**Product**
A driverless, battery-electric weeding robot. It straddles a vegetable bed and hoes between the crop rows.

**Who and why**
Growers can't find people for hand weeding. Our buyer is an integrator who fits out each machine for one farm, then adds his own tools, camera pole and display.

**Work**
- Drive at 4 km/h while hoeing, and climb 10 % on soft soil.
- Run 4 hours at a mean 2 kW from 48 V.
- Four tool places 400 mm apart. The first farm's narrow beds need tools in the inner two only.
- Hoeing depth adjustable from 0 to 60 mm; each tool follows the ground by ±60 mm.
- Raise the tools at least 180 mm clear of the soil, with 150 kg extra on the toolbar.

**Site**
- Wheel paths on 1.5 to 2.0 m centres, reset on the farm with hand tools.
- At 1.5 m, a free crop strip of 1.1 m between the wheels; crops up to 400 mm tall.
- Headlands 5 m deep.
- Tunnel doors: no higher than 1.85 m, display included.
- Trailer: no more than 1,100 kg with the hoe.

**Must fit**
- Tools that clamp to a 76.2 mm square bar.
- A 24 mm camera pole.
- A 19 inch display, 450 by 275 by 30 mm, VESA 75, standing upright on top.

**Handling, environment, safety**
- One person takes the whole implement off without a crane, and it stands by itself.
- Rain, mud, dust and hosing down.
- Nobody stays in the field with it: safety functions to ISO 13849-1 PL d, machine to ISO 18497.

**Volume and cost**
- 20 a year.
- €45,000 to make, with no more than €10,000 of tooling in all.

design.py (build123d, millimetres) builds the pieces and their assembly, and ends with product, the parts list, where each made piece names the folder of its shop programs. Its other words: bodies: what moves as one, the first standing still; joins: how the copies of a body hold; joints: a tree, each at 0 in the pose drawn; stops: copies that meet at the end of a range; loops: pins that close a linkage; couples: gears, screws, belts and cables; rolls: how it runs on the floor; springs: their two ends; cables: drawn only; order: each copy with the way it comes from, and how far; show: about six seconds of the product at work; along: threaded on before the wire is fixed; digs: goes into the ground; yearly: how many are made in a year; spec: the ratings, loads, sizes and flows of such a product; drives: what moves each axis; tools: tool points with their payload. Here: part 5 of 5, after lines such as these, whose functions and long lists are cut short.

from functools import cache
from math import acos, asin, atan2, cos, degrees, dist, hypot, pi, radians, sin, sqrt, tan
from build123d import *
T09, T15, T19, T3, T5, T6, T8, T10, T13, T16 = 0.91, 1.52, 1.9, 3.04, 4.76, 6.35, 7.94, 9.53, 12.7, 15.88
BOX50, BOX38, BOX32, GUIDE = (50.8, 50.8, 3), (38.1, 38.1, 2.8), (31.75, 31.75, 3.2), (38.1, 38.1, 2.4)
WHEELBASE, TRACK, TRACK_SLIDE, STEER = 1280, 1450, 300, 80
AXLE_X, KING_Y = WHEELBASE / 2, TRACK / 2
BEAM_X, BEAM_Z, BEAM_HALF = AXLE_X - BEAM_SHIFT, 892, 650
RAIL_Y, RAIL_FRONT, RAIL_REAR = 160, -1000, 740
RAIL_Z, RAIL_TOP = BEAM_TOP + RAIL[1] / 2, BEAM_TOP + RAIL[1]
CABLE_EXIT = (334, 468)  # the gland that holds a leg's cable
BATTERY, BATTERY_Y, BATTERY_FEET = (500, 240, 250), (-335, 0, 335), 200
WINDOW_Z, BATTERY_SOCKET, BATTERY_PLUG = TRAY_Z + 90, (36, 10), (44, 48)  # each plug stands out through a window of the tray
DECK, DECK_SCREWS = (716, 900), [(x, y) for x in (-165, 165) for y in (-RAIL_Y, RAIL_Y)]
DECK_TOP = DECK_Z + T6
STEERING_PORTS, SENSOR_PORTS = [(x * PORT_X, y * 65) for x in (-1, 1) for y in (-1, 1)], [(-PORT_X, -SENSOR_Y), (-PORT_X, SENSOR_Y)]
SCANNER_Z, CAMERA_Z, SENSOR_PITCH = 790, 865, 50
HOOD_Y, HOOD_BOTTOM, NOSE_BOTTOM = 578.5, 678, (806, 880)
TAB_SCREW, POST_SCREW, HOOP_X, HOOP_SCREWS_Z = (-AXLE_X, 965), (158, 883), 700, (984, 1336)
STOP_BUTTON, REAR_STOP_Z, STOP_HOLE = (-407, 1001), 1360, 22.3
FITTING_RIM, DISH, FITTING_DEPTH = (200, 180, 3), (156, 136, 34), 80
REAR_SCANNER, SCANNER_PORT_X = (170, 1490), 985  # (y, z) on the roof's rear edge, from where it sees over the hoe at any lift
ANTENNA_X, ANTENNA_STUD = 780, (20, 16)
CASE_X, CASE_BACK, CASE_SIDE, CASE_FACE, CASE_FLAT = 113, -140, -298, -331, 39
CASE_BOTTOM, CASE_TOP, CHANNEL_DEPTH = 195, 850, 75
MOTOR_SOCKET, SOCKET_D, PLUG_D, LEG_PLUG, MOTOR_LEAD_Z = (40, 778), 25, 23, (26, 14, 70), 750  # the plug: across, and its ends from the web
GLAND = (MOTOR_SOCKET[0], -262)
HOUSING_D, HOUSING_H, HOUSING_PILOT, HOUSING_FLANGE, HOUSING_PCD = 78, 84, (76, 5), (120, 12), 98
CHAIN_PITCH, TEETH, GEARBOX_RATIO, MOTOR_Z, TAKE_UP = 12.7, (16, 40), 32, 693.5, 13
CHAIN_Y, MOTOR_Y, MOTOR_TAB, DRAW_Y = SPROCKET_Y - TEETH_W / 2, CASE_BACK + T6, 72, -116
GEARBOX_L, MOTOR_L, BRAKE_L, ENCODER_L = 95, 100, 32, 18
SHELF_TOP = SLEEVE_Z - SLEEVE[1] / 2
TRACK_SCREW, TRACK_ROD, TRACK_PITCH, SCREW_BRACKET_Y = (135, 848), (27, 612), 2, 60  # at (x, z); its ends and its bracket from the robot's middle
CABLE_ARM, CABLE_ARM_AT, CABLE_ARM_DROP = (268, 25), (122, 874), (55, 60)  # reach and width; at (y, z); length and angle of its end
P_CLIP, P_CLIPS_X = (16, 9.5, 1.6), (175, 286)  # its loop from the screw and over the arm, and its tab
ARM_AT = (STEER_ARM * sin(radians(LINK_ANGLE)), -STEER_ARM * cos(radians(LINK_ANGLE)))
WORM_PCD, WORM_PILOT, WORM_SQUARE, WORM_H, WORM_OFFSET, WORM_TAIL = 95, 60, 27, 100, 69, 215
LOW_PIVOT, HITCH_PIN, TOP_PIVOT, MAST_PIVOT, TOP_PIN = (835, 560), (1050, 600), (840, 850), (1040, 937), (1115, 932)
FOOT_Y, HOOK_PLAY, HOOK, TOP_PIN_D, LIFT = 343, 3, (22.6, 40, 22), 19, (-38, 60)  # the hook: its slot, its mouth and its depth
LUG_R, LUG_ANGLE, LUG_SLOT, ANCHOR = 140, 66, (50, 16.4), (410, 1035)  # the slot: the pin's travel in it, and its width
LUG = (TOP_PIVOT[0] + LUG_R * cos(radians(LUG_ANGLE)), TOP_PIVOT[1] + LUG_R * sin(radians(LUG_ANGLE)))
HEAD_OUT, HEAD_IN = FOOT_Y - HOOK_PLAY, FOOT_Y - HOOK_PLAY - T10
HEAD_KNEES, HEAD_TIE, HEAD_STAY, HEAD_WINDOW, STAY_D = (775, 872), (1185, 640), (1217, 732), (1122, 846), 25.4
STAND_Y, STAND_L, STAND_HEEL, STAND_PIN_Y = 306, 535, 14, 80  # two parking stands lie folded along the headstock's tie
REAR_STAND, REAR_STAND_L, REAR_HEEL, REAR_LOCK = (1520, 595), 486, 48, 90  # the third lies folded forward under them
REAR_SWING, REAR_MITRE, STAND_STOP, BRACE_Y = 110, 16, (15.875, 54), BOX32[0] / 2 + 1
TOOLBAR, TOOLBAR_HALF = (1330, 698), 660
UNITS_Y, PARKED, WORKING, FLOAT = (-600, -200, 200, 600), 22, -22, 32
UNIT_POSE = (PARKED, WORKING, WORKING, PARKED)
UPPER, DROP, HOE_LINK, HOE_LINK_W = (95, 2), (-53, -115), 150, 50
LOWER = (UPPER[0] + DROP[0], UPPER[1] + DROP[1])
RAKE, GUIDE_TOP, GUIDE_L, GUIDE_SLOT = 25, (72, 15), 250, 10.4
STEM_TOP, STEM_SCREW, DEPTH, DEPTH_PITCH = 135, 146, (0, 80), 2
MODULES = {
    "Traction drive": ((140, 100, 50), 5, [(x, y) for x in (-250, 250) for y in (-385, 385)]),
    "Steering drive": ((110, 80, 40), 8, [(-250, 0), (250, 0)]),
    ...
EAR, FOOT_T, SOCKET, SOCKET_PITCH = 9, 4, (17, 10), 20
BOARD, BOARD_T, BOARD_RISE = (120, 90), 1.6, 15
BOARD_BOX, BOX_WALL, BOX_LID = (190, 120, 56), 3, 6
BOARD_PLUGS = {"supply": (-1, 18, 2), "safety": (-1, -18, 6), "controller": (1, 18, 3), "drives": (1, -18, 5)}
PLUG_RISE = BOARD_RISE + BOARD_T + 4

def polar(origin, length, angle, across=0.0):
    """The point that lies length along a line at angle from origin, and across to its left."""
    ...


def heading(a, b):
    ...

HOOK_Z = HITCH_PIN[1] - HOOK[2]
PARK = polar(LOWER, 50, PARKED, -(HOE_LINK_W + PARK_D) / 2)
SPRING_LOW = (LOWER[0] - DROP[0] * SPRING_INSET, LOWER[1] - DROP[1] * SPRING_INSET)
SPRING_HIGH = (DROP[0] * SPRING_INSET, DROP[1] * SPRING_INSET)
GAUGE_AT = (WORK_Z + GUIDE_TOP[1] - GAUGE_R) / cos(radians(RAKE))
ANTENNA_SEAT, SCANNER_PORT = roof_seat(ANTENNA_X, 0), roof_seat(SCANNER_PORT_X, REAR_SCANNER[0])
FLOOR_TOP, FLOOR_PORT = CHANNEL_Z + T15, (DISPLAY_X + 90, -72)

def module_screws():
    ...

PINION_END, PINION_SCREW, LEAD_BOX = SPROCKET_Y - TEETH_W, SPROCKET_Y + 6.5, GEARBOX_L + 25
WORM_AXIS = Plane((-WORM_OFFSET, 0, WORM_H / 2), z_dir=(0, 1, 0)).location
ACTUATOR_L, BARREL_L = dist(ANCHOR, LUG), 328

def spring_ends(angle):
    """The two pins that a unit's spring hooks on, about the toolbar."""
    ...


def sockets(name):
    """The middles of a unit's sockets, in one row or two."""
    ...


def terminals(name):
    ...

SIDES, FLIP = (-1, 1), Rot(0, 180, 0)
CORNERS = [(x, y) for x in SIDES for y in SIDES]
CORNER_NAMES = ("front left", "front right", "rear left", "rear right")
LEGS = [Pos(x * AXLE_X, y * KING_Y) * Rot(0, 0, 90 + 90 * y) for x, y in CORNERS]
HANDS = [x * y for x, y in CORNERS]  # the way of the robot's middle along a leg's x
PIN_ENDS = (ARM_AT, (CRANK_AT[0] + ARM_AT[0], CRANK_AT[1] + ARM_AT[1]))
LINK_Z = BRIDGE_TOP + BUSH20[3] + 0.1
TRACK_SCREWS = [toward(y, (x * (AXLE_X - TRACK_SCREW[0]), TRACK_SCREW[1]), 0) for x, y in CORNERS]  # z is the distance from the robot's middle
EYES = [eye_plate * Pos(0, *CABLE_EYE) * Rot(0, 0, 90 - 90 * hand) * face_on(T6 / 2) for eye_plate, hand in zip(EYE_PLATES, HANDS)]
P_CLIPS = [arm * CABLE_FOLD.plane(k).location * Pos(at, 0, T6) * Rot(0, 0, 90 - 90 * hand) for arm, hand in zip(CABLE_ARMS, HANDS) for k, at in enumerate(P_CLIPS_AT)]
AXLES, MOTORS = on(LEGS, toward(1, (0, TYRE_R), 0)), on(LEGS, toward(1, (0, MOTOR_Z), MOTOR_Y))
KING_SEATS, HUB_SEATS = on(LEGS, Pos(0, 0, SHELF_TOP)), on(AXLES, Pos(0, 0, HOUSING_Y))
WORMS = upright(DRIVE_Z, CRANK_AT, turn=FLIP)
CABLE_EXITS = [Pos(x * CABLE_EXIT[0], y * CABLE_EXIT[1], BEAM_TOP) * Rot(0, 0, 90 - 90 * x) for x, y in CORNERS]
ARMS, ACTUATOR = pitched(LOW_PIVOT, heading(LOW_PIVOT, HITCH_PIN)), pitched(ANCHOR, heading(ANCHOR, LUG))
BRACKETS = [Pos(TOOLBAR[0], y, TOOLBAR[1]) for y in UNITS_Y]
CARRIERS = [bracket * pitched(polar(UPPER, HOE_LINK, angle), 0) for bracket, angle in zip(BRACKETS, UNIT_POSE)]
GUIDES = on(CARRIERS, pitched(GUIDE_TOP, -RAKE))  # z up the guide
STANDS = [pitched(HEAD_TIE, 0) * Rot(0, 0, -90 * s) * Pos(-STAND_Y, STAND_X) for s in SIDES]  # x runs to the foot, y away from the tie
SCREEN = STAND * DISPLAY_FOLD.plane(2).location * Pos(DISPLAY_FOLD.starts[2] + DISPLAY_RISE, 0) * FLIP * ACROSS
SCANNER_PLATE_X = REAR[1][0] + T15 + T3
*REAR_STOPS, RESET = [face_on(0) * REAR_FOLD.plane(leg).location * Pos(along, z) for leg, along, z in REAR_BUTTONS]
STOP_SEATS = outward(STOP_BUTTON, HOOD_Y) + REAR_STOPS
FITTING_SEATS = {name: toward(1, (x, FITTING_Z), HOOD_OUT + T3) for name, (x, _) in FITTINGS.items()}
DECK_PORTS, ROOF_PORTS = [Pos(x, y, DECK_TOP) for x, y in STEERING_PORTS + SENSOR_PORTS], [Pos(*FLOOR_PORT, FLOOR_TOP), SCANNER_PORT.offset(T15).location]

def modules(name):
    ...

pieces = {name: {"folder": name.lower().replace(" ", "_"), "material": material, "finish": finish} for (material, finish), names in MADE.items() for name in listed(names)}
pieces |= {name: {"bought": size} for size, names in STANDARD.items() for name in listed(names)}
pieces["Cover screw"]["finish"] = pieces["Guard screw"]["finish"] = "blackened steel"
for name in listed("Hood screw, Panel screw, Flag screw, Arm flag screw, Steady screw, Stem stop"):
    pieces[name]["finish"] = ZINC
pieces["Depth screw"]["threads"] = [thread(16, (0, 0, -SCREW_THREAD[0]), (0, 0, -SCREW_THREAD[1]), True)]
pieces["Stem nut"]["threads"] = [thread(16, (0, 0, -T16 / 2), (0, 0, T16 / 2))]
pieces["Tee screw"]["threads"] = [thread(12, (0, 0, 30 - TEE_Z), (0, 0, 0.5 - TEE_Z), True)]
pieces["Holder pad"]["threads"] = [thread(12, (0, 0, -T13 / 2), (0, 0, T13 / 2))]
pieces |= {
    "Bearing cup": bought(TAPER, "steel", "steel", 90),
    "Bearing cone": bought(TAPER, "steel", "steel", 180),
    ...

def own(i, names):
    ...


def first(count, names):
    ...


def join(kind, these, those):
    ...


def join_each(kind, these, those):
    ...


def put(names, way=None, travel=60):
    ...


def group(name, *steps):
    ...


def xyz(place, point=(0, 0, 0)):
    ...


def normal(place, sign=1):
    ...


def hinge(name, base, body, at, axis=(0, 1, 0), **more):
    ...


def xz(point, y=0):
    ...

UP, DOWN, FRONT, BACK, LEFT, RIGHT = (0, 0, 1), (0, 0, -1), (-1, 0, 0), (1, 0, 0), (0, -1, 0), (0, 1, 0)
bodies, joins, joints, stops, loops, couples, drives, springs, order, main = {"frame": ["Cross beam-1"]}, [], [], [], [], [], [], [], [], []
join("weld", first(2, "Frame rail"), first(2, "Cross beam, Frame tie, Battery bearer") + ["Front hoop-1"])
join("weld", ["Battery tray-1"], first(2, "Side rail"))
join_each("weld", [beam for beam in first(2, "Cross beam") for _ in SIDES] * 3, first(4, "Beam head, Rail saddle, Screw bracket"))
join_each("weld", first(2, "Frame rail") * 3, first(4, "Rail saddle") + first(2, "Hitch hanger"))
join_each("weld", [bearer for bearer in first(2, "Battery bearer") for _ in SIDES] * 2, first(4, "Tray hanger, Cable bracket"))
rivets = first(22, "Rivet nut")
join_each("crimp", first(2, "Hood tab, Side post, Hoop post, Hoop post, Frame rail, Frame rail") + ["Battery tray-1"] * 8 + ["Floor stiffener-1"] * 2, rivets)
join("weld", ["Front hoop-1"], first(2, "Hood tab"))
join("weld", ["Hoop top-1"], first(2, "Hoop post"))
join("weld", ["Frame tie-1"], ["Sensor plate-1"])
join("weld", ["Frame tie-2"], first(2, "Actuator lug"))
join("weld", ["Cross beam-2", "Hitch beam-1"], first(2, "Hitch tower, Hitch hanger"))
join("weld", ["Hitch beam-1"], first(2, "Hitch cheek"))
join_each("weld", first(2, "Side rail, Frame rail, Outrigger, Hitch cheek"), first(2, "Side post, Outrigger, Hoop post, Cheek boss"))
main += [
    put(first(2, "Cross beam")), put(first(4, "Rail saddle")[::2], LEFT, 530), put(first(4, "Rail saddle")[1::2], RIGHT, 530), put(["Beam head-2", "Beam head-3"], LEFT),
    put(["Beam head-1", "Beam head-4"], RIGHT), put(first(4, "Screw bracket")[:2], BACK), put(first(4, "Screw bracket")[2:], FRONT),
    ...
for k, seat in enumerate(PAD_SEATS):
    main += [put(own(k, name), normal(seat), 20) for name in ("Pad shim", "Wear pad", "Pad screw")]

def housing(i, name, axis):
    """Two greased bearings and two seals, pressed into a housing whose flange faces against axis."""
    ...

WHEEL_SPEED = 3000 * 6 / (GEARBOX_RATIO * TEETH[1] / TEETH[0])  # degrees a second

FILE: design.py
for i, (corner, leg, hand, (x, y)) in enumerate(zip(CORNER_NAMES, LEGS, HANDS, CORNERS)):
    inboard, outboard, ahead, behind, middle = (0, -y, 0), (0, y, 0), (-y, 0, 0), (y, 0, 0), (-x, 0, 0)
    slide, steer, wheel = f"{corner} track", f"{corner} steering", f"{corner} wheel"
    pinion, rotor, screw, crank, link = (f"{corner} {name}" for name in ("sprocket", "rotor", "track screw", "crank", "link"))
    (arm_pin, crank_pin), (arm_nut, crank_nut), (hub_key, sprocket_key) = own(i, "Link pin"), own(i, "Link nut"), own(i, "Axle key")
    (arm_washer, crank_washer), (outer_washer, inner_washer), (outer_nut, inner_nut) = own(i, "Link washer"), own(i, "Thrust washer"), own(i, "Thrust nut")
    side_clamp, side_jam, leg_stop, eye_gland, eye_nut = (f"{name}-{9 + i}" for name in ("Track clamp", "Jam nut", "Lock pin", "Cable gland", "Large gland nut"))
    bodies[slide] = own(i, """Track sleeve, Track plate, Sleeve collar, Sleeve end, Slide rib, Cable eye, Cable arm, Cable clip, Clip screw, Drive post, Drive plate, Lock pin, Track clamp,
        Clamp nut, Jam nut, Bearing housing, Housing bolt, Bearing cup, Shaft seal, Crank bush, Steering gearbox, Steering motor, Steering encoder, Steering gearbox screw""")
    bodies[slide] += [side_clamp, side_jam, eye_gland, eye_nut]
    bodies[screw] = own(i, "Track screw, Thrust washer, Thrust nut, Drive nut, Drive lock nut")
    bodies[steer] = own(i, """Leg channel, Leg doubler, Leg rib, Leg top, Leg foot, Leg bridge, Leg gusset, Kingpin, Kingpin bolt, Kingpin cap, Seal sleeve, Bearing cone, Cone spacer,
        Bearing shim, Bearing nut, Leg cover, Cover screw, Motor guard, Guard screw, Cable gland, Large gland nut, Motor socket, Socket nut, Leg plug, Motor plate, Draw screw,
        Wheel gearbox, Wheel motor, Wheel brake, Wheel encoder, Wheel gearbox screw, Gearbox washer, Chain, Axle housing bolt""")
    bodies[steer] += own(i + 4, "Bearing housing, Bearing cup, Shaft seal") + [arm_pin, arm_washer, arm_nut, leg_stop]
    bodies[wheel] = own(i, "Wheel axle, Axle key, Wheel hub, Large sprocket, Rim, Tyre, Wheel bolt") + own(i + 4, "Seal sleeve, Bearing cone, Cone spacer, Bearing shim, Bearing nut")
    bodies[pinion], bodies[rotor] = own(i, "Gearbox output, Small sprocket, Sprocket set screw"), own(i, "Wheel rotor")
    bodies[crank], bodies[link] = own(i, "Steering output, Steering crank, Crank journal, Crank bolt") + [crank_pin, crank_washer, crank_nut], own(i, "Drag link, Link bush")
    joints.append({"name": slide, "type": "slide", "on": "frame", "moves": slide, "at": xyz(leg, (0, 300, BEAM_Z)), "axis": list(outboard), "range": [0, TRACK_SLIDE],
                   "holds_by": [own(i, "Track clamp")[0], f"Cross beam-{i // 2 + 1}"]})
    hinge(screw, "frame", screw, xyz(TRACK_SCREWS[i], (0, 0, SCREW_BRACKET_Y)), outboard, range=[-360 * TRACK_SLIDE / TRACK_PITCH, 0])  # its nut stands out of the wheel arch, for a socket
    couples.append({"follows": slide, "drive": screw, "ratio": -TRACK_PITCH / 360, "between": own(i, "Sleeve collar, Track screw")})
    stops += [{"joint": slide, "at": end, "between": own(i, "Track sleeve, Track stop")} for end in (0, TRACK_SLIDE)]
    hinge(steer, slide, steer, xyz(leg, (0, 0, SHELF_TOP + HOUSING_H / 2)), UP, range=[-STEER, STEER])
    hinge(crank, slide, crank, xyz(WORMS[i]), UP)
    hinge(link, steer, link, xyz(leg, (hand * ARM_AT[0], ARM_AT[1], LINK_Z)), UP)
    loops.append({"between": [link, crank], "at": xyz(leg, (hand * PIN_ENDS[1][0], PIN_ENDS[1][1], LINK_Z)), "axis": list(UP)})
    hinge(wheel, steer, wheel, xyz(HUB_SEATS[i], (0, 0, HOUSING_H / 2)), LEFT)
    hinge(pinion, steer, pinion, xyz(MOTORS[i]), LEFT)
    hinge(rotor, steer, rotor, xyz(MOTORS[i], (0, 0, GEARBOX_L)), LEFT)
    couples.append({"follows": pinion, "drive": wheel, "between": own(i, "Small sprocket, Large sprocket"), "belt": own(i, "Chain")[0]})
    couples.append({"follows": rotor, "drive": pinion, "ratio": GEARBOX_RATIO, "between": own(i, "Wheel rotor, Gearbox output"), "unit": True})
    drives.append({"joint": steer, "by": own(i, "Steering gearbox, Steering output"), "rated": 200, "peak": 300, "speed": 25, "brake": True})
    drives.append({"joint": wheel, "by": own(i, "Wheel motor, Wheel rotor"), "rated": 175, "peak": 250, "speed": WHEEL_SPEED, "brake": True})
    join("weld", own(i, "Track plate"), own(i, "Track sleeve, Sleeve collar, Sleeve end, Slide rib, Cable eye, Drive post"))
    join("weld", own(i, "Track sleeve"), own(i, "Sleeve collar, Clamp nut, Cable arm"))
    join("weld", own(i, "Drive plate"), own(i, "Drive post, Lock pin"))
    join("weld", own(i, "Sleeve end"), own(i, "Track sleeve, Slide rib"))
    join("weld", own(i, "Leg channel"), own(i, "Leg doubler, Leg rib, Leg top, Leg foot, Leg bridge, Leg gusset"))
    join("weld", own(i, "Leg bridge, Leg rib"), own(i, "Leg gusset"))
    join("weld", own(i, "Leg bridge"), [leg_stop])
    join("press", own(i, "Drag link"), own(i, "Link bush"))
    join("press", own(i, "Track plate"), own(i, "Crank bush"))
    join("press", own(i, "Wheel axle"), own(i, "Axle key"))
    axle = group(f"{corner} axle", put(own(i, "Wheel axle")), put(hub_key, ahead, 15), put(own(i, "Wheel hub"), outboard, 200))
    hub = housing(i + 4, f"{corner} hub housing", inboard)
    whole_leg = group(
        f"{corner} leg", put(own(i, "Leg channel")), put(own(i, "Leg top"), UP), put(own(i, "Leg foot"), DOWN), put(own(i, "Leg doubler, Leg rib, Leg bridge"), inboard),
        put(own(i, "Leg gusset"), inboard, 270), put(leg_stop, UP), put(own(i, "Kingpin"), DOWN, 200), put(own(i, "Kingpin bolt"), DOWN), put(own(i, "Seal sleeve"), UP, 180),
        put(hub, inboard), put(own(i, "Axle housing bolt"), outboard), put(axle, inboard, 210), put(own(i + 4, "Seal sleeve"), outboard, 130),
        {"put": [sprocket_key], "path": [[6 * v for v in ahead], [90 * v for v in outboard]]}, put(own(i, "Large sprocket"), outboard, 90), put(own(i + 4, "Bearing nut"), outboard),
        {"put": own(i, "Motor socket"), "path": [[35 * v for v in inboard], [0, 0, -80], [260 * v for v in inboard]]}, put(own(i, "Socket nut"), outboard, 30), put(own(i, "Motor plate"), inboard, 270),
        put(own(i, "Wheel gearbox, Gearbox output, Wheel motor, Wheel rotor, Wheel brake, Wheel encoder"), inboard, 320), put(own(i, "Gearbox washer"), outboard),
        put(own(i, "Wheel gearbox screw"), outboard), put(own(i, "Small sprocket"), outboard), {"put": own(i, "Sprocket set screw"), "path": [[0, 0, -27], [90 * v for v in outboard]]},
        {"put": own(i, "Chain"), "in_place": "wound"},
        put(own(i, "Draw screw"), UP), put(own(i, "Cable gland"), UP), put(own(i, "Large gland nut"), DOWN, 20), put(own(i, "Leg plug"), outboard, 20),
        put(own(i, "Leg cover"), outboard, 250), put(own(i, "Cover screw")[:2], behind), put(own(i, "Cover screw")[2:], ahead), put(own(i, "Motor guard"), inboard),
        put(own(i, "Guard screw")[0], behind), put(own(i, "Guard screw")[1], ahead), put(own(i, "Rim, Tyre"), inboard, 250), put(own(i, "Wheel bolt"), inboard))
    king, drag = housing(i, f"{corner} kingpin housing", UP), group(f"{corner} drag link", put(own(i, "Drag link")), put(own(i, "Link bush"), DOWN, 20))
    away, rod_and_nut = (x, 0, 0), group(f"{corner} rod", put(own(i, "Track screw")), put(outer_nut, inboard, 70), put(outer_washer, inboard, 50))
    clamps = [put(group(f"{bolt} with its nut", put(bolt), put(nut, [-v for v in way], 40)), way, 40)
              for bolt, nut, way in zip(own(i, "Track clamp") + [side_clamp], own(i, "Jam nut") + [side_jam], (DOWN, DOWN, away))]
    whole_slide = group(
        f"{corner} slide", put(own(i, "Track plate")), put(own(i, "Track sleeve"), UP), put(own(i, "Sleeve end"), outboard), put(own(i, "Slide rib, Sleeve collar"), UP, 110),
        put(own(i, "Clamp nut"), away), put(own(i, "Cable eye"), UP), put(own(i, "Drive post"), DOWN), put(own(i, "Drive plate"), DOWN), put(own(i, "Lock pin"), DOWN),
        put(own(i, "Cable arm"), middle), put(own(i, "Crank bush"), UP, 25), put(eye_gland, normal(EYES[i]), 20), put(eye_nut, normal(EYES[i], -1), 20),
        *[put(f"{name}-{k + 1}", normal(P_CLIPS[k]), 25) for k in (2 * i, 2 * i + 1) for name in ("Cable clip", "Clip screw")], put(king, UP), put(own(i, "Housing bolt"), DOWN),
        put(own(i, "Steering gearbox screw"), UP, 30),  # they hang in their holes under the crank, and are run in by a ring spanner once the gearbox is up
        put(own(i, "Crank journal"), UP), put(own(i, "Steering crank"), middle, 150), put(own(i, "Steering gearbox, Steering motor, Steering encoder, Steering output"), DOWN, 100),
        put(own(i, "Crank bolt"), UP))
    main += [put(rod_and_nut, outboard, 50), put(inner_washer, inboard, 30), put(inner_nut, inboard, 30), put(whole_slide, outboard, 480), put(own(i, "Track stop"), DOWN, 40), *clamps,
             put(own(i, "Drive lock nut"), outboard, 30), put(own(i, "Drive nut"), outboard, 30), put(whole_leg, DOWN, 200), put(own(i, "Kingpin cap"), UP), put(own(i, "Bearing nut"), UP),
             put(drag, middle, 70), put(own(i, "Link pin"), UP), put(own(i, "Link washer"), DOWN, 30), put(own(i, "Link nut"), DOWN, 30)]

# ---- Hitch
bodies["lower arms"] = first(2, "Lower arm") + ["Torque tube-1"] + first(4, "Arm bush")
bodies["top link"] = first(2, "Top link plate") + ["Top link web-1"] + first(4, "Top link bush")
bodies["lift pin"] = own(1, "Actuator pin, Actuator washer, Actuator nut")
bodies["mast"] = first(2, "Mast leg, Mast foot, Mast head, Hitch pin, Hitch set screw, Toolbar plug, Pole nut, Pole screw, Stay washer, Stay bolt, Stand pivot, Stand washer, Stand nut")
bodies["mast"] += first(1, "Mast tie, Mast pin, Top pin, Top pin clip, Toolbar, Headstock left, Headstock right, Headstock tie, Headstock stay, Socket plate, Pole socket")
bodies["mast"] += first(2, "Headstock brace") + first(1, "Stand stop, Rear stand pivot, Rear stand nut")
bodies["mast"] += [f"{name}-{k}" for name in ("Hitch washer", "Hitch nut") for k in (2, 5, 6)] + ["Arm shim-3", "Arm shim-4"]
bodies["actuator"], bodies["actuator rod"] = ["Lift actuator-1"], ["Actuator rod-1"]
HANGING = {"lift float.slide": 0}  # the hitch's weight keeps the actuator's pin at the front of its slot
hinge("lift", "frame", "top link", xz(TOP_PIVOT), LEFT, range=list(LIFT), after=HANGING)
hinge("lower arms", "frame", "lower arms", xz(LOW_PIVOT), LEFT)
hinge("mast", "top link", "mast", xz(MAST_PIVOT), LEFT)
hinge("actuator", "frame", "actuator", xz(ANCHOR), LEFT)
joints.append({"name": "actuator rod", "type": "slide", "on": "actuator", "moves": "actuator rod", "at": xyz(ACTUATOR, (BARREL_L - 40, 0, 0)), "axis": xz(polar((0, 0), 1, heading(ANCHOR, LUG)))})
joints.append({"name": "lift float", "type": "turn-slide", "on": "top link", "moves": "lift pin", "at": xz(LUG), "axis": list(BACK), "about": list(LEFT), "range": {"slide": [0, LUG_SLOT[0]]},
               "holds_by": "load"})
stops += [{"joint": "lift float.slide", "at": end, "between": ["Actuator pin-2", "Top link plate-1"]} for end in (0, LUG_SLOT[0])]
loops += [{"between": ["lower arms", "mast"], "at": xz(HITCH_PIN), "axis": list(LEFT)}, {"between": ["actuator rod", "lift pin"], "at": xz(LUG), "axis": list(LEFT)}]
# It only pulls. Let right out, it leaves the hoe on its gauge wheels under its own weight, with 25 of the slot to spare; the bare linkage sinks on, out of the hooks
# Wheels that are set to 60 deep or less then push the units up past their parking holes: the pins go in and come out unloaded
drives.append({"joint": "lift", "by": ["Lift actuator-1", "Actuator rod-1"], "rated": 890, "peak": 1000, "speed": 9, "brake": True})
STAND_EDGE = (HEAD_IN - STAND_Y, HEAD_TIE[1] - HOOK_Z)  # the headstock's edge from a stand's pivot
STAND_SWING = round(90 + degrees(atan2(*STAND_EDGE) - asin(BOX32[1] / 2 / hypot(*STAND_EDGE))), 1)
bodies["stand pin"] = ["Stand pin-1"]
joints.append({"name": "stand pin", "type": "slide", "on": "mast", "moves": "stand pin", "at": xz(HEAD_TIE, STAND_PIN_Y), "axis": list(BACK), "range": [0, 120], "loose": True})
bodies["rear stand pin"], bodies["rear stand"] = ["Rear stand pin-1"], first(1, "Rear stand, Rear foot")
joints.append({"name": "rear stand pin", "type": "slide", "on": "mast", "moves": "rear stand pin", "at": xz(polar(REAR_STAND, REAR_LOCK, 180)), "axis": list(RIGHT), "range": [0, 60], "loose": True})
hinge("rear stand", "mast", "rear stand", xz(REAR_STAND), LEFT, range=[0, REAR_SWING], holds_by=["Rear stand pin-1", "Rear stand-1"], after={"rear stand pin": 60})
stops += [{"joint": "rear stand", "at": end, "between": ["Rear stand-1", "Stand stop-1"]} for end in (0, REAR_SWING)]
for k, (name, s) in enumerate(zip(("left", "right"), SIDES)):
    stand, tube_copy = f"{name} stand", own(k, "Parking stand")[0]
    bodies[stand] = own(k, "Parking stand, Stand foot")
    hinge(stand, "mast", stand, xyz(STANDS[k]), (s, 0, 0), range=[0, STAND_SWING], holds_by=["Stand pin-1", tube_copy], after={"stand pin": 120, "rear stand pin": 60, "rear stand": REAR_SWING})
    stops += [{"joint": stand, "at": 0, "between": own(k, "Stand foot") + ["Headstock tie-1"]}, {"joint": stand, "at": STAND_SWING, "between": [tube_copy, f"Headstock {name}-1"]}]
    join("weld", [tube_copy], own(k, "Stand foot"))
join("weld", ["Torque tube-1"], first(2, "Lower arm"))
join("weld", ["Top link web-1"], first(2, "Top link plate"))
join("weld", ["Mast tie-1"], first(2, "Mast leg"))
join("weld", first(1, "Toolbar, Headstock tie, Socket plate"), first(1, "Headstock left, Headstock right"))
join("weld", first(1, "Toolbar, Socket plate, Stand stop"), first(2, "Headstock brace"))
join("weld", ["Rear stand-1"], ["Rear foot-1"])
join("weld", ["Pole socket-1"], ["Socket plate-1"] + first(2, "Pole nut"))
join("clamp", ["Top pin-1"], ["Top pin clip-1"])
join("press", ["Toolbar-1"], first(2, "Toolbar plug"))
join_each("weld", first(2, "Mast leg, Mast leg, Arm pivot pin"), first(2, "Mast foot, Mast head, Arm pin flag"))
join_each("press", first(2, "Lower arm, Lower arm, Top link plate, Top link plate"), first(4, "Arm bush, Top link bush"))
arms = group("lower arms", put("Torque tube-1"), put("Lower arm-1", LEFT), put("Lower arm-2", RIGHT), put(["Arm bush-1", "Arm bush-4"], LEFT, 25), put(["Arm bush-2", "Arm bush-3"], RIGHT, 25))
top_link = group("top link", put("Top link web-1"), put("Top link plate-1", LEFT), put("Top link plate-2", RIGHT), put(first(4, "Top link bush")[::2], LEFT), put(first(4, "Top link bush")[1::2], RIGHT))
mast = group("mast", put("Mast tie-1"), put("Mast leg-1", LEFT), put("Mast leg-2", RIGHT), put("Mast foot-1", LEFT), put("Mast foot-2", RIGHT), put(first(2, "Mast head"), UP, 120))
stands = []
for k, (way, back) in enumerate(((FRONT, BACK), (BACK, FRONT))):
    stand = group(f"parking stand {k + 1}", put(own(k, "Parking stand")), put(own(k, "Stand foot"), (RIGHT, LEFT)[k]))
    stands += [put(own(k, "Stand washer"), way, 20), put(stand, DOWN), put(own(k, "Stand pivot"), way, 95), put(own(k, "Stand nut"), back, 25)]
rear_stand = group("rear stand", put("Rear stand-1"), put("Rear foot-1", FRONT))
toolbar = group("toolbar", put("Toolbar-1"), put("Headstock brace-1", LEFT, 700), put("Headstock brace-2", RIGHT, 700), put("Stand stop-1", LEFT), put("Socket plate-1", FRONT),
                put("Headstock left-1", LEFT, 650), put("Headstock right-1", RIGHT, 650), put("Headstock tie-1", DOWN, 200),
                put("Pole socket-1", UP), put("Pole nut-1", BACK), put("Pole nut-2", LEFT), put("Pole screw-1", BACK), put("Pole screw-2", LEFT), put("Headstock stay-1", FRONT, 120),
                put("Stay washer-1", LEFT), put("Stay bolt-1", LEFT), put("Stay washer-2", RIGHT), put("Stay bolt-2", RIGHT), put("Toolbar plug-1", LEFT), put("Toolbar plug-2", RIGHT),
                *stands, put("Stand pin-1", BACK, 120), put(rear_stand, DOWN), put("Rear stand pivot-1", LEFT, 75), put("Rear stand nut-1", RIGHT, 25), put("Rear stand pin-1", RIGHT))

def nut_on(k, way):
    return [put(f"Hitch washer-{k}", way, 35), put(f"Hitch nut-{k}", way, 35)]


main += [put(arms, DOWN, 150), put(first(2, "Arm shim"), DOWN)]
for k, way, back in ((1, LEFT, RIGHT), (2, RIGHT, LEFT)):
    main += [put(group(f"arm pin {k}", put(f"Arm pivot pin-{k}"), put(f"Arm pin flag-{k}", way)), way, 95), put(f"Arm flag screw-{k}", way), *nut_on(k + 2, back)]
main += [put(top_link, BACK, 100), put("Tower pin-1", LEFT, 125), *nut_on(1, RIGHT), put(["Lift actuator-1", "Actuator rod-1"], UP, 120), put(first(2, "Actuator pin"), LEFT, 90),
         put(first(2, "Actuator washer"), RIGHT, 30), put(first(2, "Actuator nut"), RIGHT, 30), put(mast, BACK, 180), put("Mast pin-1", LEFT, 120), *nut_on(2, RIGHT),
         put(first(4, "Arm shim")[2:], DOWN), put("Hitch pin-1", LEFT, 80), put("Hitch pin-2", RIGHT, 80), *nut_on(5, RIGHT), *nut_on(6, LEFT), put(first(2, "Hitch set screw"), BACK, 25)]

# ---- Batteries and electrics
glands, gland_nuts = first(12, "Small gland"), first(12, "Gland nut")
tray = group("battery tray", put("Battery tray-1"), put(first(2, "Side rail"), UP, 200), put(first(2, "Side post"), UP), put(rivets[2], LEFT), put(rivets[3], RIGHT), put(rivets[12:16], FRONT),
             put(rivets[16:20], BACK), put(first(3, "Battery"), UP, 200), put(first(6, "Battery bolt"), DOWN))
box = group("board box", put("Board box-1"), put(glands[6:8], FRONT, 20), put(glands[8:10], BACK, 20), put(gland_nuts[6:8], BACK, 15), put(gland_nuts[8:10], FRONT, 15), put("Safety board-1", UP),
            put(first(4, "Board screw"), UP), put("Box lid-1", UP), put(first(4, "Lid screw"), UP))
deck = group("deck", put("Deck-1"), put(glands[:6], UP), put(gland_nuts[:6], DOWN), put(box, UP), put(first(2, "Box screw"), UP, 70),
             put([copy for name, (_, _, places) in MODULES.items() for copy in first(len(places), name)], UP), put(first(len(module_screws()), "Module screw"), UP, 90))
main += [put(deck, UP, 100), put(first(4, "Deck screw"), UP, 90), put(["Laser scanner-1", "Row camera-1"], FRONT), put(own(0, "Sensor screw") + own(2, "Sensor screw"), BACK, 30)]

# ---- Hood, TIG welded
join("weld", ["Nose-1", "Rear wall-1"], first(2, "Side skin") + ["Roof-1"])
join("weld", ["Roof-1"], first(2, "Shoulder, Channel wall"))  # the shoulders' short ends are welded to nose and rear wall too
join("weld", ["Channel floor-1"], first(2, "Channel wall") + ["Nose-1", "Roof-1", "Floor stiffener-1"])
join_each("weld", first(2, "Side skin"), first(2, "Shoulder"))
join("weld", ["Rear wall-1"], ["Scanner plate-1"])
join_each("glue", first(2, "Eye plate"), first(2, "Side skin"))
join("glue", first(2, "Eye plate"), ["Nose-1"])
join_each("glue", first(2, "Side skin") * 2 + ["Rear wall-1"], first(2, "Front arch trim, Rear arch trim") + ["Opening trim-1"])
clinch, screws = first(20, "Clinch nut"), first(20, "Panel screw")
join_each("press", first(2, "Side skin") * 4 + ["Nose-1"] * 4 + ["Service panel-1"] * 8, clinch)
stand = group("display", put("Display stand-1"), put("Display-1", normal(SCREEN)), put(first(4, "Display screw"), normal(SCREEN, -1)))
buttons = zip(first(4, "Stop button") + ["Reset button-1"], first(4, "Stop contacts") + ["Reset contacts-1"], STOP_SEATS + [RESET])
hood = group(
    "hood", put("Roof-1"), put("Shoulder-1", LEFT), put("Shoulder-2", RIGHT), put(first(2, "Channel wall"), DOWN, 250), put("Channel floor-1", DOWN, 250), put("Floor stiffener-1", DOWN),
    put("Nose-1", FRONT), put("Rear wall-1", BACK), put("Scanner plate-1", BACK), put("Side skin-1", LEFT), put("Side skin-2", RIGHT), put(clinch[0:8:2], RIGHT), put(clinch[1:8:2], LEFT),
    put(clinch[8:12], BACK), put(rivets[20:], UP), put(first(2, "Eye plate"), DOWN, 380), put("Front panel-1", FRONT), put(screws[8:12], FRONT),
    *[step for button, contacts, seat in buttons for step in (put(button, normal(seat)), put(contacts, normal(seat, -1)))],
    *[step for gland, nut, seat in zip(glands[10:], gland_nuts[10:], ROOF_PORTS) for step in (put(gland, normal(seat)), put(nut, normal(seat, -1)))],
    put(first(2, "Front arch trim, Rear arch trim"), DOWN), put("Opening trim-1", DOWN, 600), put("Laser scanner-2", BACK), put(own(1, "Sensor screw"), FRONT, 30),
    put("Antenna-1", tuple(ANTENNA_SEAT.z_dir)), put("Antenna nut-1", tuple(-ANTENNA_SEAT.z_dir)), put(stand, UP, 220), put(first(2, "Stand bolt"), UP, 40))
service = group("service panel", put("Service panel-1"), put(clinch[12:], LEFT), put(first(1, "Isolator, Charging socket"), RIGHT, 100), put(screws[12:], RIGHT, 25))
main += [put(hood, UP, 850), put(tray, DOWN, 300), put(first(8, "Tray shim"), DOWN)]
main += [put(first(8, name)[k:k + 4], way, 40) for name in ("Tray washer", "Tray bolt") for k, way in ((0, FRONT), (4, BACK))]
for k, (way, panel) in enumerate(((LEFT, "Side panel-1"), (RIGHT, service))):
    main += [put(first(8, "Hood washer")[k::2], way, 10), put(first(8, "Hood screw")[k::2], way, 25), put(panel, way, 100), put(screws[k:8:2], way, 25)]
main += [put(first(3, "Battery plug"), FRONT, 20), {"put": [toolbar], "path": [[0, 0, 40], [200, 0, 0]]}, put("Top pin-1", RIGHT, 160), put("Top pin clip-1", BACK, 50)]

# ---- The four hoe units
RAKED = (sin(radians(RAKE)), 0, cos(radians(RAKE)))
SUNK, FORWARD, OUT = tuple(-v for v in RAKED), (-RAKED[2], 0, RAKED[0]), (LEFT, RIGHT)
for i, (bracket, carrier_at, guide, angle) in enumerate(zip(BRACKETS, CARRIERS, GUIDES, UNIT_POSE)):
    upper, lower, carrier, screw, stem, gauge, pin = (f"hoe {i + 1} {name}" for name in ("float", "lower link", "carrier", "depth screw", "depth", "gauge wheel", "parking pin"))
    parked, k = angle == PARKED, i // 3 if angle == PARKED else i - 1
    spring = own(k, "Stretched hoe spring" if parked else "Hoe spring")[0]
    bodies["mast"] += own(i, "Bracket plate, Clamp block, Clamp strap, Clamp bolt, Nose bolt, Nose spacer, Nose nut, Stop pin, Spring pin, Pivot boss, Hoe bush") + [spring]
    bodies[upper], bodies[lower] = (own(2 * i + n, "Flag link, Nut link, Hoe pin, Hoe bolt, Hoe pin flag, Flag screw, Hoe nut") for n in (0, 1))
    bodies[carrier] = own(i, """Carrier plate, Carrier rib, Depth guide, Guide cap, Carrier face, Face bolt, Face nut, Tool tube, Tube gusset, Crank steady, Steady screw, Holder pad, Holder peg,
        Holder cheek, Saddle washer, Tee screw, Tee bar""")
    bodies[carrier] += own(i + 4, "Spring pin, Pivot boss, Hoe bush") + ([] if parked else own(k, "Shank, Share, Shear pin, Shank bolt, Shank nut"))
    bodies[screw], bodies[gauge] = own(i, "Depth screw, Crank hub, Crank handle, Crank pin"), own(i, "Gauge hub, Gauge tyre")
    bodies[stem] = own(i, "Gauge stem, Stem nut, Stem stop, Gauge arm, Gauge axle, Gauge nut")
    if parked:
        bodies[pin] = own(k, "Parking pin")
        joints.append({"name": pin, "type": "slide", "on": "mast", "moves": pin, "at": xyz(bracket, xz(PARK)), "axis": list(OUT[k]), "range": [0, 100], "loose": True})
    hinge(upper, "mast", upper, xyz(bracket, xz(UPPER)), LEFT, range=[-FLOAT - angle, FLOAT - angle], holds_by="load")
    hinge(lower, "mast", lower, xyz(bracket, xz(LOWER)), LEFT)
    hinge(carrier, upper, carrier, xyz(carrier_at), LEFT)
    loops.append({"between": [lower, carrier], "at": xyz(carrier_at, xz(DROP)), "axis": list(LEFT)})
    stops.append({"joint": upper, "at": -FLOAT - angle, "between": [own(2 * i + 1, "Flag link")[0], own(i, "Stop pin")[0]]})
    stops.append({"joint": upper, "at": FLOAT - angle, "between": [own(2 * i, "Flag link")[0], own(i, "Stop pin")[1]]})
    springs.append({"copy": spring, "from": ["mast", xyz(bracket, xz(SPRING_LOW))], "to": [carrier, xyz(carrier_at, xz(SPRING_HIGH))]})
    hinge(screw, carrier, screw, xyz(guide), RAKED, range=[360 * d / DEPTH_PITCH for d in (-DEPTH[1], -DEPTH[0])])
    joints.append({"name": stem, "type": "slide", "on": carrier, "moves": stem, "at": xyz(guide, (0, 0, -200)), "axis": list(RAKED), "range": list(DEPTH)})
    couples.append({"follows": stem, "drive": screw, "ratio": -DEPTH_PITCH / 360, "between": own(i, "Stem nut, Depth screw")})
    stops += [{"joint": stem, "at": end, "between": own(i, "Stem stop, Depth guide")} for end in DEPTH]
    hinge(gauge, stem, gauge, xyz(guide, (0, 0, -GAUGE_AT)), LEFT)
    join("weld", own(i, "Bracket plate"), own(i, "Clamp block, Stop pin, Pivot boss"))
    join("press", own(i, "Bracket plate"), own(i, "Spring pin"))
    join("press", own(i, "Carrier plate"), own(i + 4, "Spring pin"))
    face, flange = own(i, "Carrier face")
    join("weld", own(i, "Carrier plate"), own(i, "Depth guide, Guide cap") + own(i + 4, "Pivot boss") + [face])
    join("weld", own(i, "Tool tube") + [flange], own(i, "Tube gusset"))
    join("weld", own(i, "Holder pad"), own(i, "Holder cheek"))
    join_each("weld", [flange] + own(i, "Crank hub, Gauge stem, Gauge stem, Carrier plate"), own(i, "Tool tube, Crank handle, Stem nut, Gauge arm, Carrier rib"))
    if not parked:
        join("weld", own(k, "Shank"), own(k, "Share"))
        join("press", own(i, "Holder cheek"), own(k, "Shear pin"))
    join_each("press", own(i, "Crank hub, Tee screw, Holder pad"), own(i, "Crank pin, Tee bar, Holder peg"))
    for n in (i, i + 4):
        join_each("press", [boss for boss in own(n, "Pivot boss") for _ in SIDES], own(n, "Hoe bush"))
    (near, far), (near_side, far_side) = own(i, "Bracket plate"), own(i, "Carrier plate")
    bushes = lambda n: [put(own(n, "Hoe bush")[::2], LEFT, 25), put(own(n, "Hoe bush")[1::2], RIGHT, 25)]
    holder = group(f"hoe {i + 1} holder", put(own(i, "Holder pad")), put(own(i, "Holder cheek"), DOWN), put(own(i, "Holder peg"), UP))
    handle = group(f"hoe {i + 1} crank", put(own(i, "Crank hub")), put(own(i, "Crank handle"), FORWARD, 40))
    leg = group(f"hoe {i + 1} stem", put(own(i, "Gauge stem")), put(own(i, "Stem nut"), RAKED), put(own(i, "Gauge arm"), SUNK), put(own(i, "Depth screw"), RAKED, 100),
                put(own(i, "Gauge hub, Gauge tyre"), LEFT, 120), put(own(i, "Gauge axle"), LEFT, 140), put(own(i, "Gauge nut"), RIGHT))
    tool = [] if parked else [put(group(f"hoe {i + 1} tool", put(own(k, "Shank")), put(own(k, "Share"), DOWN)), DOWN, 120),
                              put(own(k, "Shank bolt, Shear pin"), LEFT), put(own(k, "Shank nut"), RIGHT)]
    tool_tube = group(f"hoe {i + 1} tube", put(flange), put(own(i, "Tool tube"), BACK), put(own(i, "Tube gusset"), DOWN))
    whole_carrier = group(
        f"hoe {i + 1} carrier", put(near_side), put(own(i, "Depth guide"), RIGHT), put(far_side, RIGHT), put(own(i + 4, "Pivot boss"), LEFT, 80), put(own(i, "Guide cap"), RAKED),
        put(face, BACK), put(own(i, "Carrier rib")[0], LEFT), put(own(i, "Carrier rib")[1], RIGHT), put(tool_tube, BACK), put(own(i, "Face bolt"), BACK, 30), put(own(i, "Face nut"), FRONT, 15),
        *bushes(i + 4), put(leg, SUNK, 300), put(own(i, "Stem stop"), FORWARD, 120),
        put(own(i, "Crank steady"), RAKED), put(own(i, "Steady screw"), RAKED), put(handle, RAKED), put(own(i, "Crank pin"), LEFT),
        put(holder, DOWN), put(own(i, "Saddle washer"), UP, 20), put(own(i, "Tee screw"), UP, 84), put(own(i, "Tee bar"), BACK, 80), *tool)
    links, pull = [], xz(polar((0, 0), 1, heading(*spring_ends(angle))))
    for n in (2 * i, 2 * i + 1):
        links += [put(own(n, "Hoe pin"), LEFT, 80), put(own(n, "Flag link"), LEFT), put(own(n, "Hoe bolt"), LEFT, 120), put(own(n, "Hoe pin flag"), LEFT), put(own(n, "Flag screw"), LEFT),
                  put(own(n, "Nut link"), RIGHT), put(own(n, "Hoe nut"), RIGHT)]
    unit = group(f"hoe {i + 1}", put(near), put(own(i, "Clamp block"), RIGHT), put(far, RIGHT), put(own(i, "Stop pin, Pivot boss"), LEFT, 100), *bushes(i),
                 put(own(i, "Nose spacer"), FRONT), put(own(i, "Nose bolt"), LEFT, 80), put(own(i, "Nose nut"), RIGHT),
                 put(spring, pull, 90), put(own(i, "Spring pin"), LEFT), put(whole_carrier, pull, 150), put(own(i + 4, "Spring pin"), LEFT), *links, *([put(bodies[pin], OUT[k], 100)] if parked else []))
    main += [put(unit, BACK, 150), put(own(i, "Clamp strap"), UP, 170), put(own(i, "Clamp bolt"), FRONT, 40)]

# ---- Cables
# Under the hood they are bundled and tied to deck and rails every 200; each is drawn on its own, without the ties
# 48 V, 150 A: three plugged batteries in parallel > main fuse > isolator > contactors 1 and 2 > distributor, whose minus bar is the return; 16 mm2 a battery, 35 mm2 beyond.
#   Distributor > four traction drives (20 A steady, 30 A fuse), two twin steering drives (14 A, 20 A fuse) and the lift driver (13 A, 20 A fuse); 2 x 4 mm2 each.
#   Behind the isolator, on 35 mm2: the 80 A charge fuse with the charging socket, and the 10 A control fuse, from which 2.5 mm2 goes on to the converter.
# 24 V, 12 A, from the converter: safety board (4 A), safety controller with both scanners (3 A), vehicle controller, receiver, and vision computer with display and camera.
# Wheel motor, brake and encoder: their traction drive, by the leg's plugged hybrid cable. Steering motor and encoder: their steering drive, by one hybrid cable.
# Lift actuator with its potentiometer: the lift driver. Antenna: the receiver and the vehicle controller's radio. Row camera and display: the vision computer.
# Stop buttons, scanners, reset button and the charging socket's pilot: each on pulsed inputs of its own on the safety controller. This switches both contactors and both
#   relays of the safety board, reads their mirror contacts back, and after a stop button or a fault starts again only from the reset button.
# The safety encoders of all four wheels and all four steerings are wired through their drives' terminals to the safety controller, by one cable a drive. From them it works
#   out speed and way of travel, picks the scanners' fields itself, and stops the robot above 1.2 m/s ahead, above 0.3 m/s in reverse or sideways, or when the encoders disagree.
#   The vehicle controller only reads its state.
# One bus cable (CAN, enable, brake supply) runs from the safety board through all seven drives, and ends in 120 ohms.
cables, free = [], {f"{name}-{k + 1}": [xyz(at, (*middle, size[2] + SOCKET[1])) for middle in sockets(name)] for name, (size, _, _) in MODULES.items() for k, at in enumerate(modules(name))}
panel_free = {f"{name}-1": [[xyz(seat, (*middle, -FITTING_DEPTH - SOCKET[1] - out)) for out in (0, 45)] for middle in terminals(name)] for name, seat in FITTING_SEATS.items()}


def laid(d, *corners, body="frame"):
    """The points and directions of a cable that runs straight between corners and rounds them."""
    corners = [Vector(*corner) for corner in corners]
    ways = [(b - a).normalized() for a, b in zip(corners, corners[1:])]
    points = [(corners[0], ways[0])]
    for corner, before, after in zip(corners[1:], ways, ways[1:]):
        setback = 3.3 * d * tan(radians(before.get_angle(after) / 2))
        points += [(corner - before * setback, before), (corner + after * setback, after)]
    return [[body, [round(v, 1) for v in at], [round(v, 3) for v in way]] for at, way in points + [(corners[-1], ways[-1])]]


def cable(d, through, finish="black rubber"):
    cables.append({"d": d, "finish": finish, "through": through})


def rise(end, level):
    """The corners from a unit's next free socket or terminal, a plug of the board or a lead of a battery's plug (its y) up to the harness."""
    if end in BOARD_PLUGS:
        s, y, _ = BOARD_PLUGS[end]
        corners = [(s * x, y, DECK_TOP + PLUG_RISE) for x in (BOARD[0] / 2, BOARD_BOX[0] / 2 + 50)]
    elif end in panel_free:
        corners = panel_free[end].pop(0)
    elif end in free:
        corners = [free[end].pop(0)]
    else:
        start, edge = -BATTERY[0] / 2 - BATTERY_PLUG[1], -DECK[0] / 2 - 22
        corners = [(start, end, WINDOW_Z), (start - 34, end, WINDOW_Z), (start - 34, end, 900), (edge, end, 975)]
    return [*corners, (*corners[-1][:2], DECK_TOP + level)]


def on_deck(d, level, pairs, finish="black rubber"):
    for k, (start, end) in enumerate(pairs):
        a, b = (rise(name, level + k % 3 * d) for name in (start, end))
        elbow = [(b[-1][0], *a[-1][1:])] * all(abs(a[-1][n] - b[-1][n]) > 7 * d for n in (0, 1))
        cable(d, laid(d, *a, *elbow, *b[::-1]), finish)


def chain(*names):
    return list(zip(names, names[1:]))


ALL_DRIVES = ["Traction drive-3", "Traction drive-1", "Steering drive-1", "Traction drive-2", "Traction drive-4", "Lift driver-1", "Steering drive-2"]
on_deck(9, 90, [(y - 10, "Main fuse-1") for y in BATTERY_Y], "red rubber")
on_deck(9, 120, [(y + 10, "Distributor-1") for y in BATTERY_Y])
on_deck(12, 220, [("Charging socket-1", "Distributor-1")])
on_deck(12, 118, chain("Contactor-1", "Contactor-2", "Distributor-1") + [("Contactor-1", "Charge fuse-1")], "red rubber")
on_deck(12, 184, chain("Main fuse-1", "Isolator-1", "Contactor-1") + [("Charge fuse-1", "Charging socket-1"), ("Isolator-1", "Control fuse-1")], "red rubber")
on_deck(11, 150, [("Distributor-1", drive) for drive in ALL_DRIVES], "orange rubber")
on_deck(5, 85, [("Control fuse-1", "Converter-1")], "red rubber")
on_deck(5, 190, [("Distributor-1", "Converter-1")])
on_deck(6, 96, [("Converter-1", end) for end in ("supply", "Safety controller-1", "Vehicle controller-1", "Receiver-1", "Vision computer-1")], "grey rubber")
on_deck(6, 108, [("Safety controller-1", end) for end in ("safety", "Contactor-1", "Contactor-2")], "yellow rubber")
on_deck(6, 160, [("Safety controller-1", "Charging socket-1")], "yellow rubber")
on_deck(7, 132, [("Safety controller-1", drive) for drive in ALL_DRIVES if drive != "Lift driver-1"], "yellow rubber")
on_deck(7, 103, chain("drives", *ALL_DRIVES[::-1]) + [(end, "Vehicle controller-1") for end in ("controller", "Safety controller-1", "Receiver-1", "Vision computer-1")], "purple rubber")
for i, (corner, leg, hand, (x, y)) in enumerate(zip(CORNER_NAMES, LEGS, HANDS, CORNERS)):
    at, slide, steer = lambda u, v, z: xyz(leg, (u, v, z)), f"{corner} track", f"{corner} steering"
    along = lambda u, v, z: [round(n, 3) for n in (Vector(at(u, v, z)) - Vector(at(0, 0, 0))).normalized()]
    # The leg's cable is gripped at both ends of each of its two slack lengths: a bight between the tray and the link's sweep, which pays out 300 for the track,
    # and a bow over the leg's top, which steers. Between them it runs taut along the cable arm, 55 above the link
    exit_at, near, run = xyz(CABLE_EXITS[i])[:2], hand * (AXLE_X - CABLE_EXIT[0]), CABLE_ARM_AT[0] - P_CLIP[0]
    over, slope = CABLE_ARM_AT[1] + T6 + P_CLIP[1], CABLE_ARM_DROP[1]
    knee = (CABLE_ARM[0] + (T6 + P_CLIP[1]) * tan(radians(slope / 2)), over)
    foot = polar(knee, CABLE_ARM_DROP[0], -slope)
    bight = [["frame", at(hand * 320, 290, 710), along(hand * 0.2, -0.1, -1)], ["frame", at(hand * 360, 190, 617), along(hand * 0.2, -1, 0.2)], [slide, at(hand * 355, 108, 710), along(-hand * 0.25, -0.2, 1)]]
    bow = {1: [[slide, at(-36, -134, 955), along(-1, -0.9, 1)], [steer, at(-29, -243, 1005), along(1, -1, -0.4)]],
           -1: [[slide, at(37, -120, 967), along(1, -0.5, 1)], [steer, at(79, -223, 1015), along(-0.2, -1, -0.4)]]}[hand]
    before, after = (xyz(EYES[i], (0, 0, out)) for out in (62, -14))
    turn = [before[0], *at(0, run, over)[1:]]
    cable(14, laid(14, *rise(f"Traction drive-{i + 1}", 125), (*exit_at, DECK_TOP + 125), (*exit_at, 900)) + bight
          + laid(14, at(hand * foot[0], run, foot[1]), at(hand * knee[0], run, over), turn, before, after, body=slide) + bow
          + laid(14, at(*GLAND, CASE_TOP + 40), at(*GLAND, MOTOR_SOCKET[1]), at(GLAND[0], CASE_BACK - LEG_PLUG[2], MOTOR_SOCKET[1]), body=steer))
    cable(12, laid(12, *[at(MOTOR_SOCKET[0], v, z) for v, z in ((CASE_BACK + 18, MOTOR_SOCKET[1]), (-105, MOTOR_SOCKET[1]), (-45, MOTOR_LEAD_Z), (MOTOR_Y + LEAD_BOX, MOTOR_LEAD_Z))], body=steer))
    start, port, tail = rise(f"Steering drive-{i // 2 + 1}", 175), STEERING_PORTS[i], xyz(WORMS[i] * WORM_AXIS, (0, 0, WORM_TAIL))
    cable(10, laid(10, *start, (*port, start[-1][2]), (*port, 760))  # it hangs in a loop that pays out with the track
          + [[slide, [(port[0] + tail[0]) / 2, y * 24, 638], [x, 0, 0]], [slide, [tail[0], y * 38, 690], [0, y * 0.6, 0.8]], [slide, tail, [0, y, 0]]])
    cable(5, laid(5, *[xyz(WORMS[i], point) for point in ((0, 29, WORM_H + 14), (0, 130, WORM_H + 14), (-WORM_OFFSET, 130, WORM_H + 14), (-WORM_OFFSET, 130, WORM_H / 2 + 34))], body=slide))
for s in SIDES:
    start, (x, z), y = rise("Safety controller-1", 86), STOP_BUTTON, s * (HOOD_Y - 26)
    cable(6, laid(6, *start, (x + 50, *start[-1][1:]), (x + 50, y, start[-1][2]), (x + 50, y, z), (x + 17, y, z)), "yellow rubber")
for seat, out, level in zip(REAR_STOPS + [RESET], (100, 100, 80), (240, 240, 226)):
    start, (x, y, z) = rise("Safety controller-1", level), xyz(seat, (0, 0, -out))
    cable(6, laid(6, *start, (start[-1][0], y, start[-1][2]), (x, y, start[-1][2]), (x, y, z), xyz(seat, (0, 0, -52))), "yellow rubber")
for port, end, z, finish in zip(SENSOR_PORTS, ("Safety controller-1", "Vision computer-1"), (SCANNER_Z, CAMERA_Z), ("yellow rubber", "green rubber")):
    start = rise(end, 130)
    cable(7, laid(7, *start, (*port, start[-1][2]), (*port, RAIL_Z), (RAIL_FRONT + 110, port[1], RAIL_Z), (RAIL_FRONT + 110, 0, z), (RAIL_FRONT - T5, 0, z)), finish)
start, (y, z), (under, above) = rise("Safety controller-1", 205), REAR_SCANNER, (xyz(ROOF_PORTS[1], (0, 0, out)) for out in (-42, 50))
cable(7, laid(7, *start, (start[-1][0], y, start[-1][2]), (HOOP_X - 50, y, start[-1][2]), (HOOP_X - 50, y, under[2]), under, above, (SCANNER_PLATE_X, y, z)), "yellow rubber")
for y, end in ((3, "Receiver-1"), (-3, "Vehicle controller-1")):
    start, stud = rise(end, 215), [xyz(ANTENNA_SEAT.location, (-y, 0, T15 - ANTENNA_STUD[1] - out)) for out in (30, 0)]
    cable(5, laid(5, *start, (HOOP_X - 50, 20 * y, start[-1][2]), (HOOP_X - 50, y, stud[0][2]), *stud))
start, (x, y), plug = rise("Vision computer-1", 230), FLOOR_PORT, (-90, -95)
cable(8, laid(8, *start, (x, y, start[-1][2]), (x, y, FLOOR_TOP + 60), xyz(SCREEN, (*plug, -50)), xyz(SCREEN, (*plug, 0))))
start, plug = rise("Lift driver-1", 215), xyz(ACTUATOR, (64, 0, 110))
cable(9, laid(9, *start, (380, 0, start[-1][2]), (410, 0, start[-1][2])) + [["actuator", plug, list(DOWN)]])

STEERS, FLOATS = [f"{corner} steering" for corner in CORNER_NAMES], [f"hoe {i} float" for i in (2, 3)]
CRANKS, INNER_LOCK = [f"hoe {i} depth screw" for i in (2, 3)], 60
OUTER_LOCK = round(degrees(atan2(AXLE_X, AXLE_X / tan(radians(INNER_LOCK)) + TRACK)), 1)  # all four axles point at one centre
product = {
    "name": "Inter-row hoeing robot",
    "yearly": 20,
    "pieces": pieces,
    "bodies": bodies,
    "joins": joins,
    "joints": joints,
    "stops": stops,
    "loops": loops,
    "couples": couples,
    "drives": drives,
    "springs": springs,
    "cables": cables,
    "order": order + main,
    "tools": [{"on": "Toolbar-1", "at": xz(TOOLBAR), "payload_kg": 150}],
    "rolls": {"along": list(FRONT), "wheels": [[f"{corner} wheel", f"Tyre-{i + 1}"] for i, corner in enumerate(CORNER_NAMES)] + [[f"hoe {i} gauge wheel", f"Gauge tyre-{i}"] for i in (2, 3)]},
    "digs": first(2, "Share, Shank"),
    "show": [
        {"move": {"roll": 700, **dict(zip(FLOATS, (10, 4)))}, "seconds": 1.4},
        {"move": {"lift": LIFT[1], **HANGING, **dict.fromkeys(FLOATS, -FLOAT - WORKING)}, "seconds": 1.2},
        {"move": {**dict(zip(STEERS, (INNER_LOCK, OUTER_LOCK, -INNER_LOCK, -OUTER_LOCK))), **dict.fromkeys(CRANKS, -1800)}, "seconds": 0.9},
        {"move": {**dict(zip(STEERS, (-OUTER_LOCK, -INNER_LOCK, OUTER_LOCK, INNER_LOCK))), **dict.fromkeys(CRANKS, -3600)}, "seconds": 1.1},
        {"move": {"lift": 0, **HANGING, **dict.fromkeys(STEERS + FLOATS, 0)}, "seconds": 1.2},
        {"move": {"roll": 1200}, "seconds": 0.9},
    ],
    "spec": {"grams": 925000, "volts": 48, "watts": 2000, "run_hours": 4},  # about 800 kg for the robot, and 125 kg estimated for the hoe
}
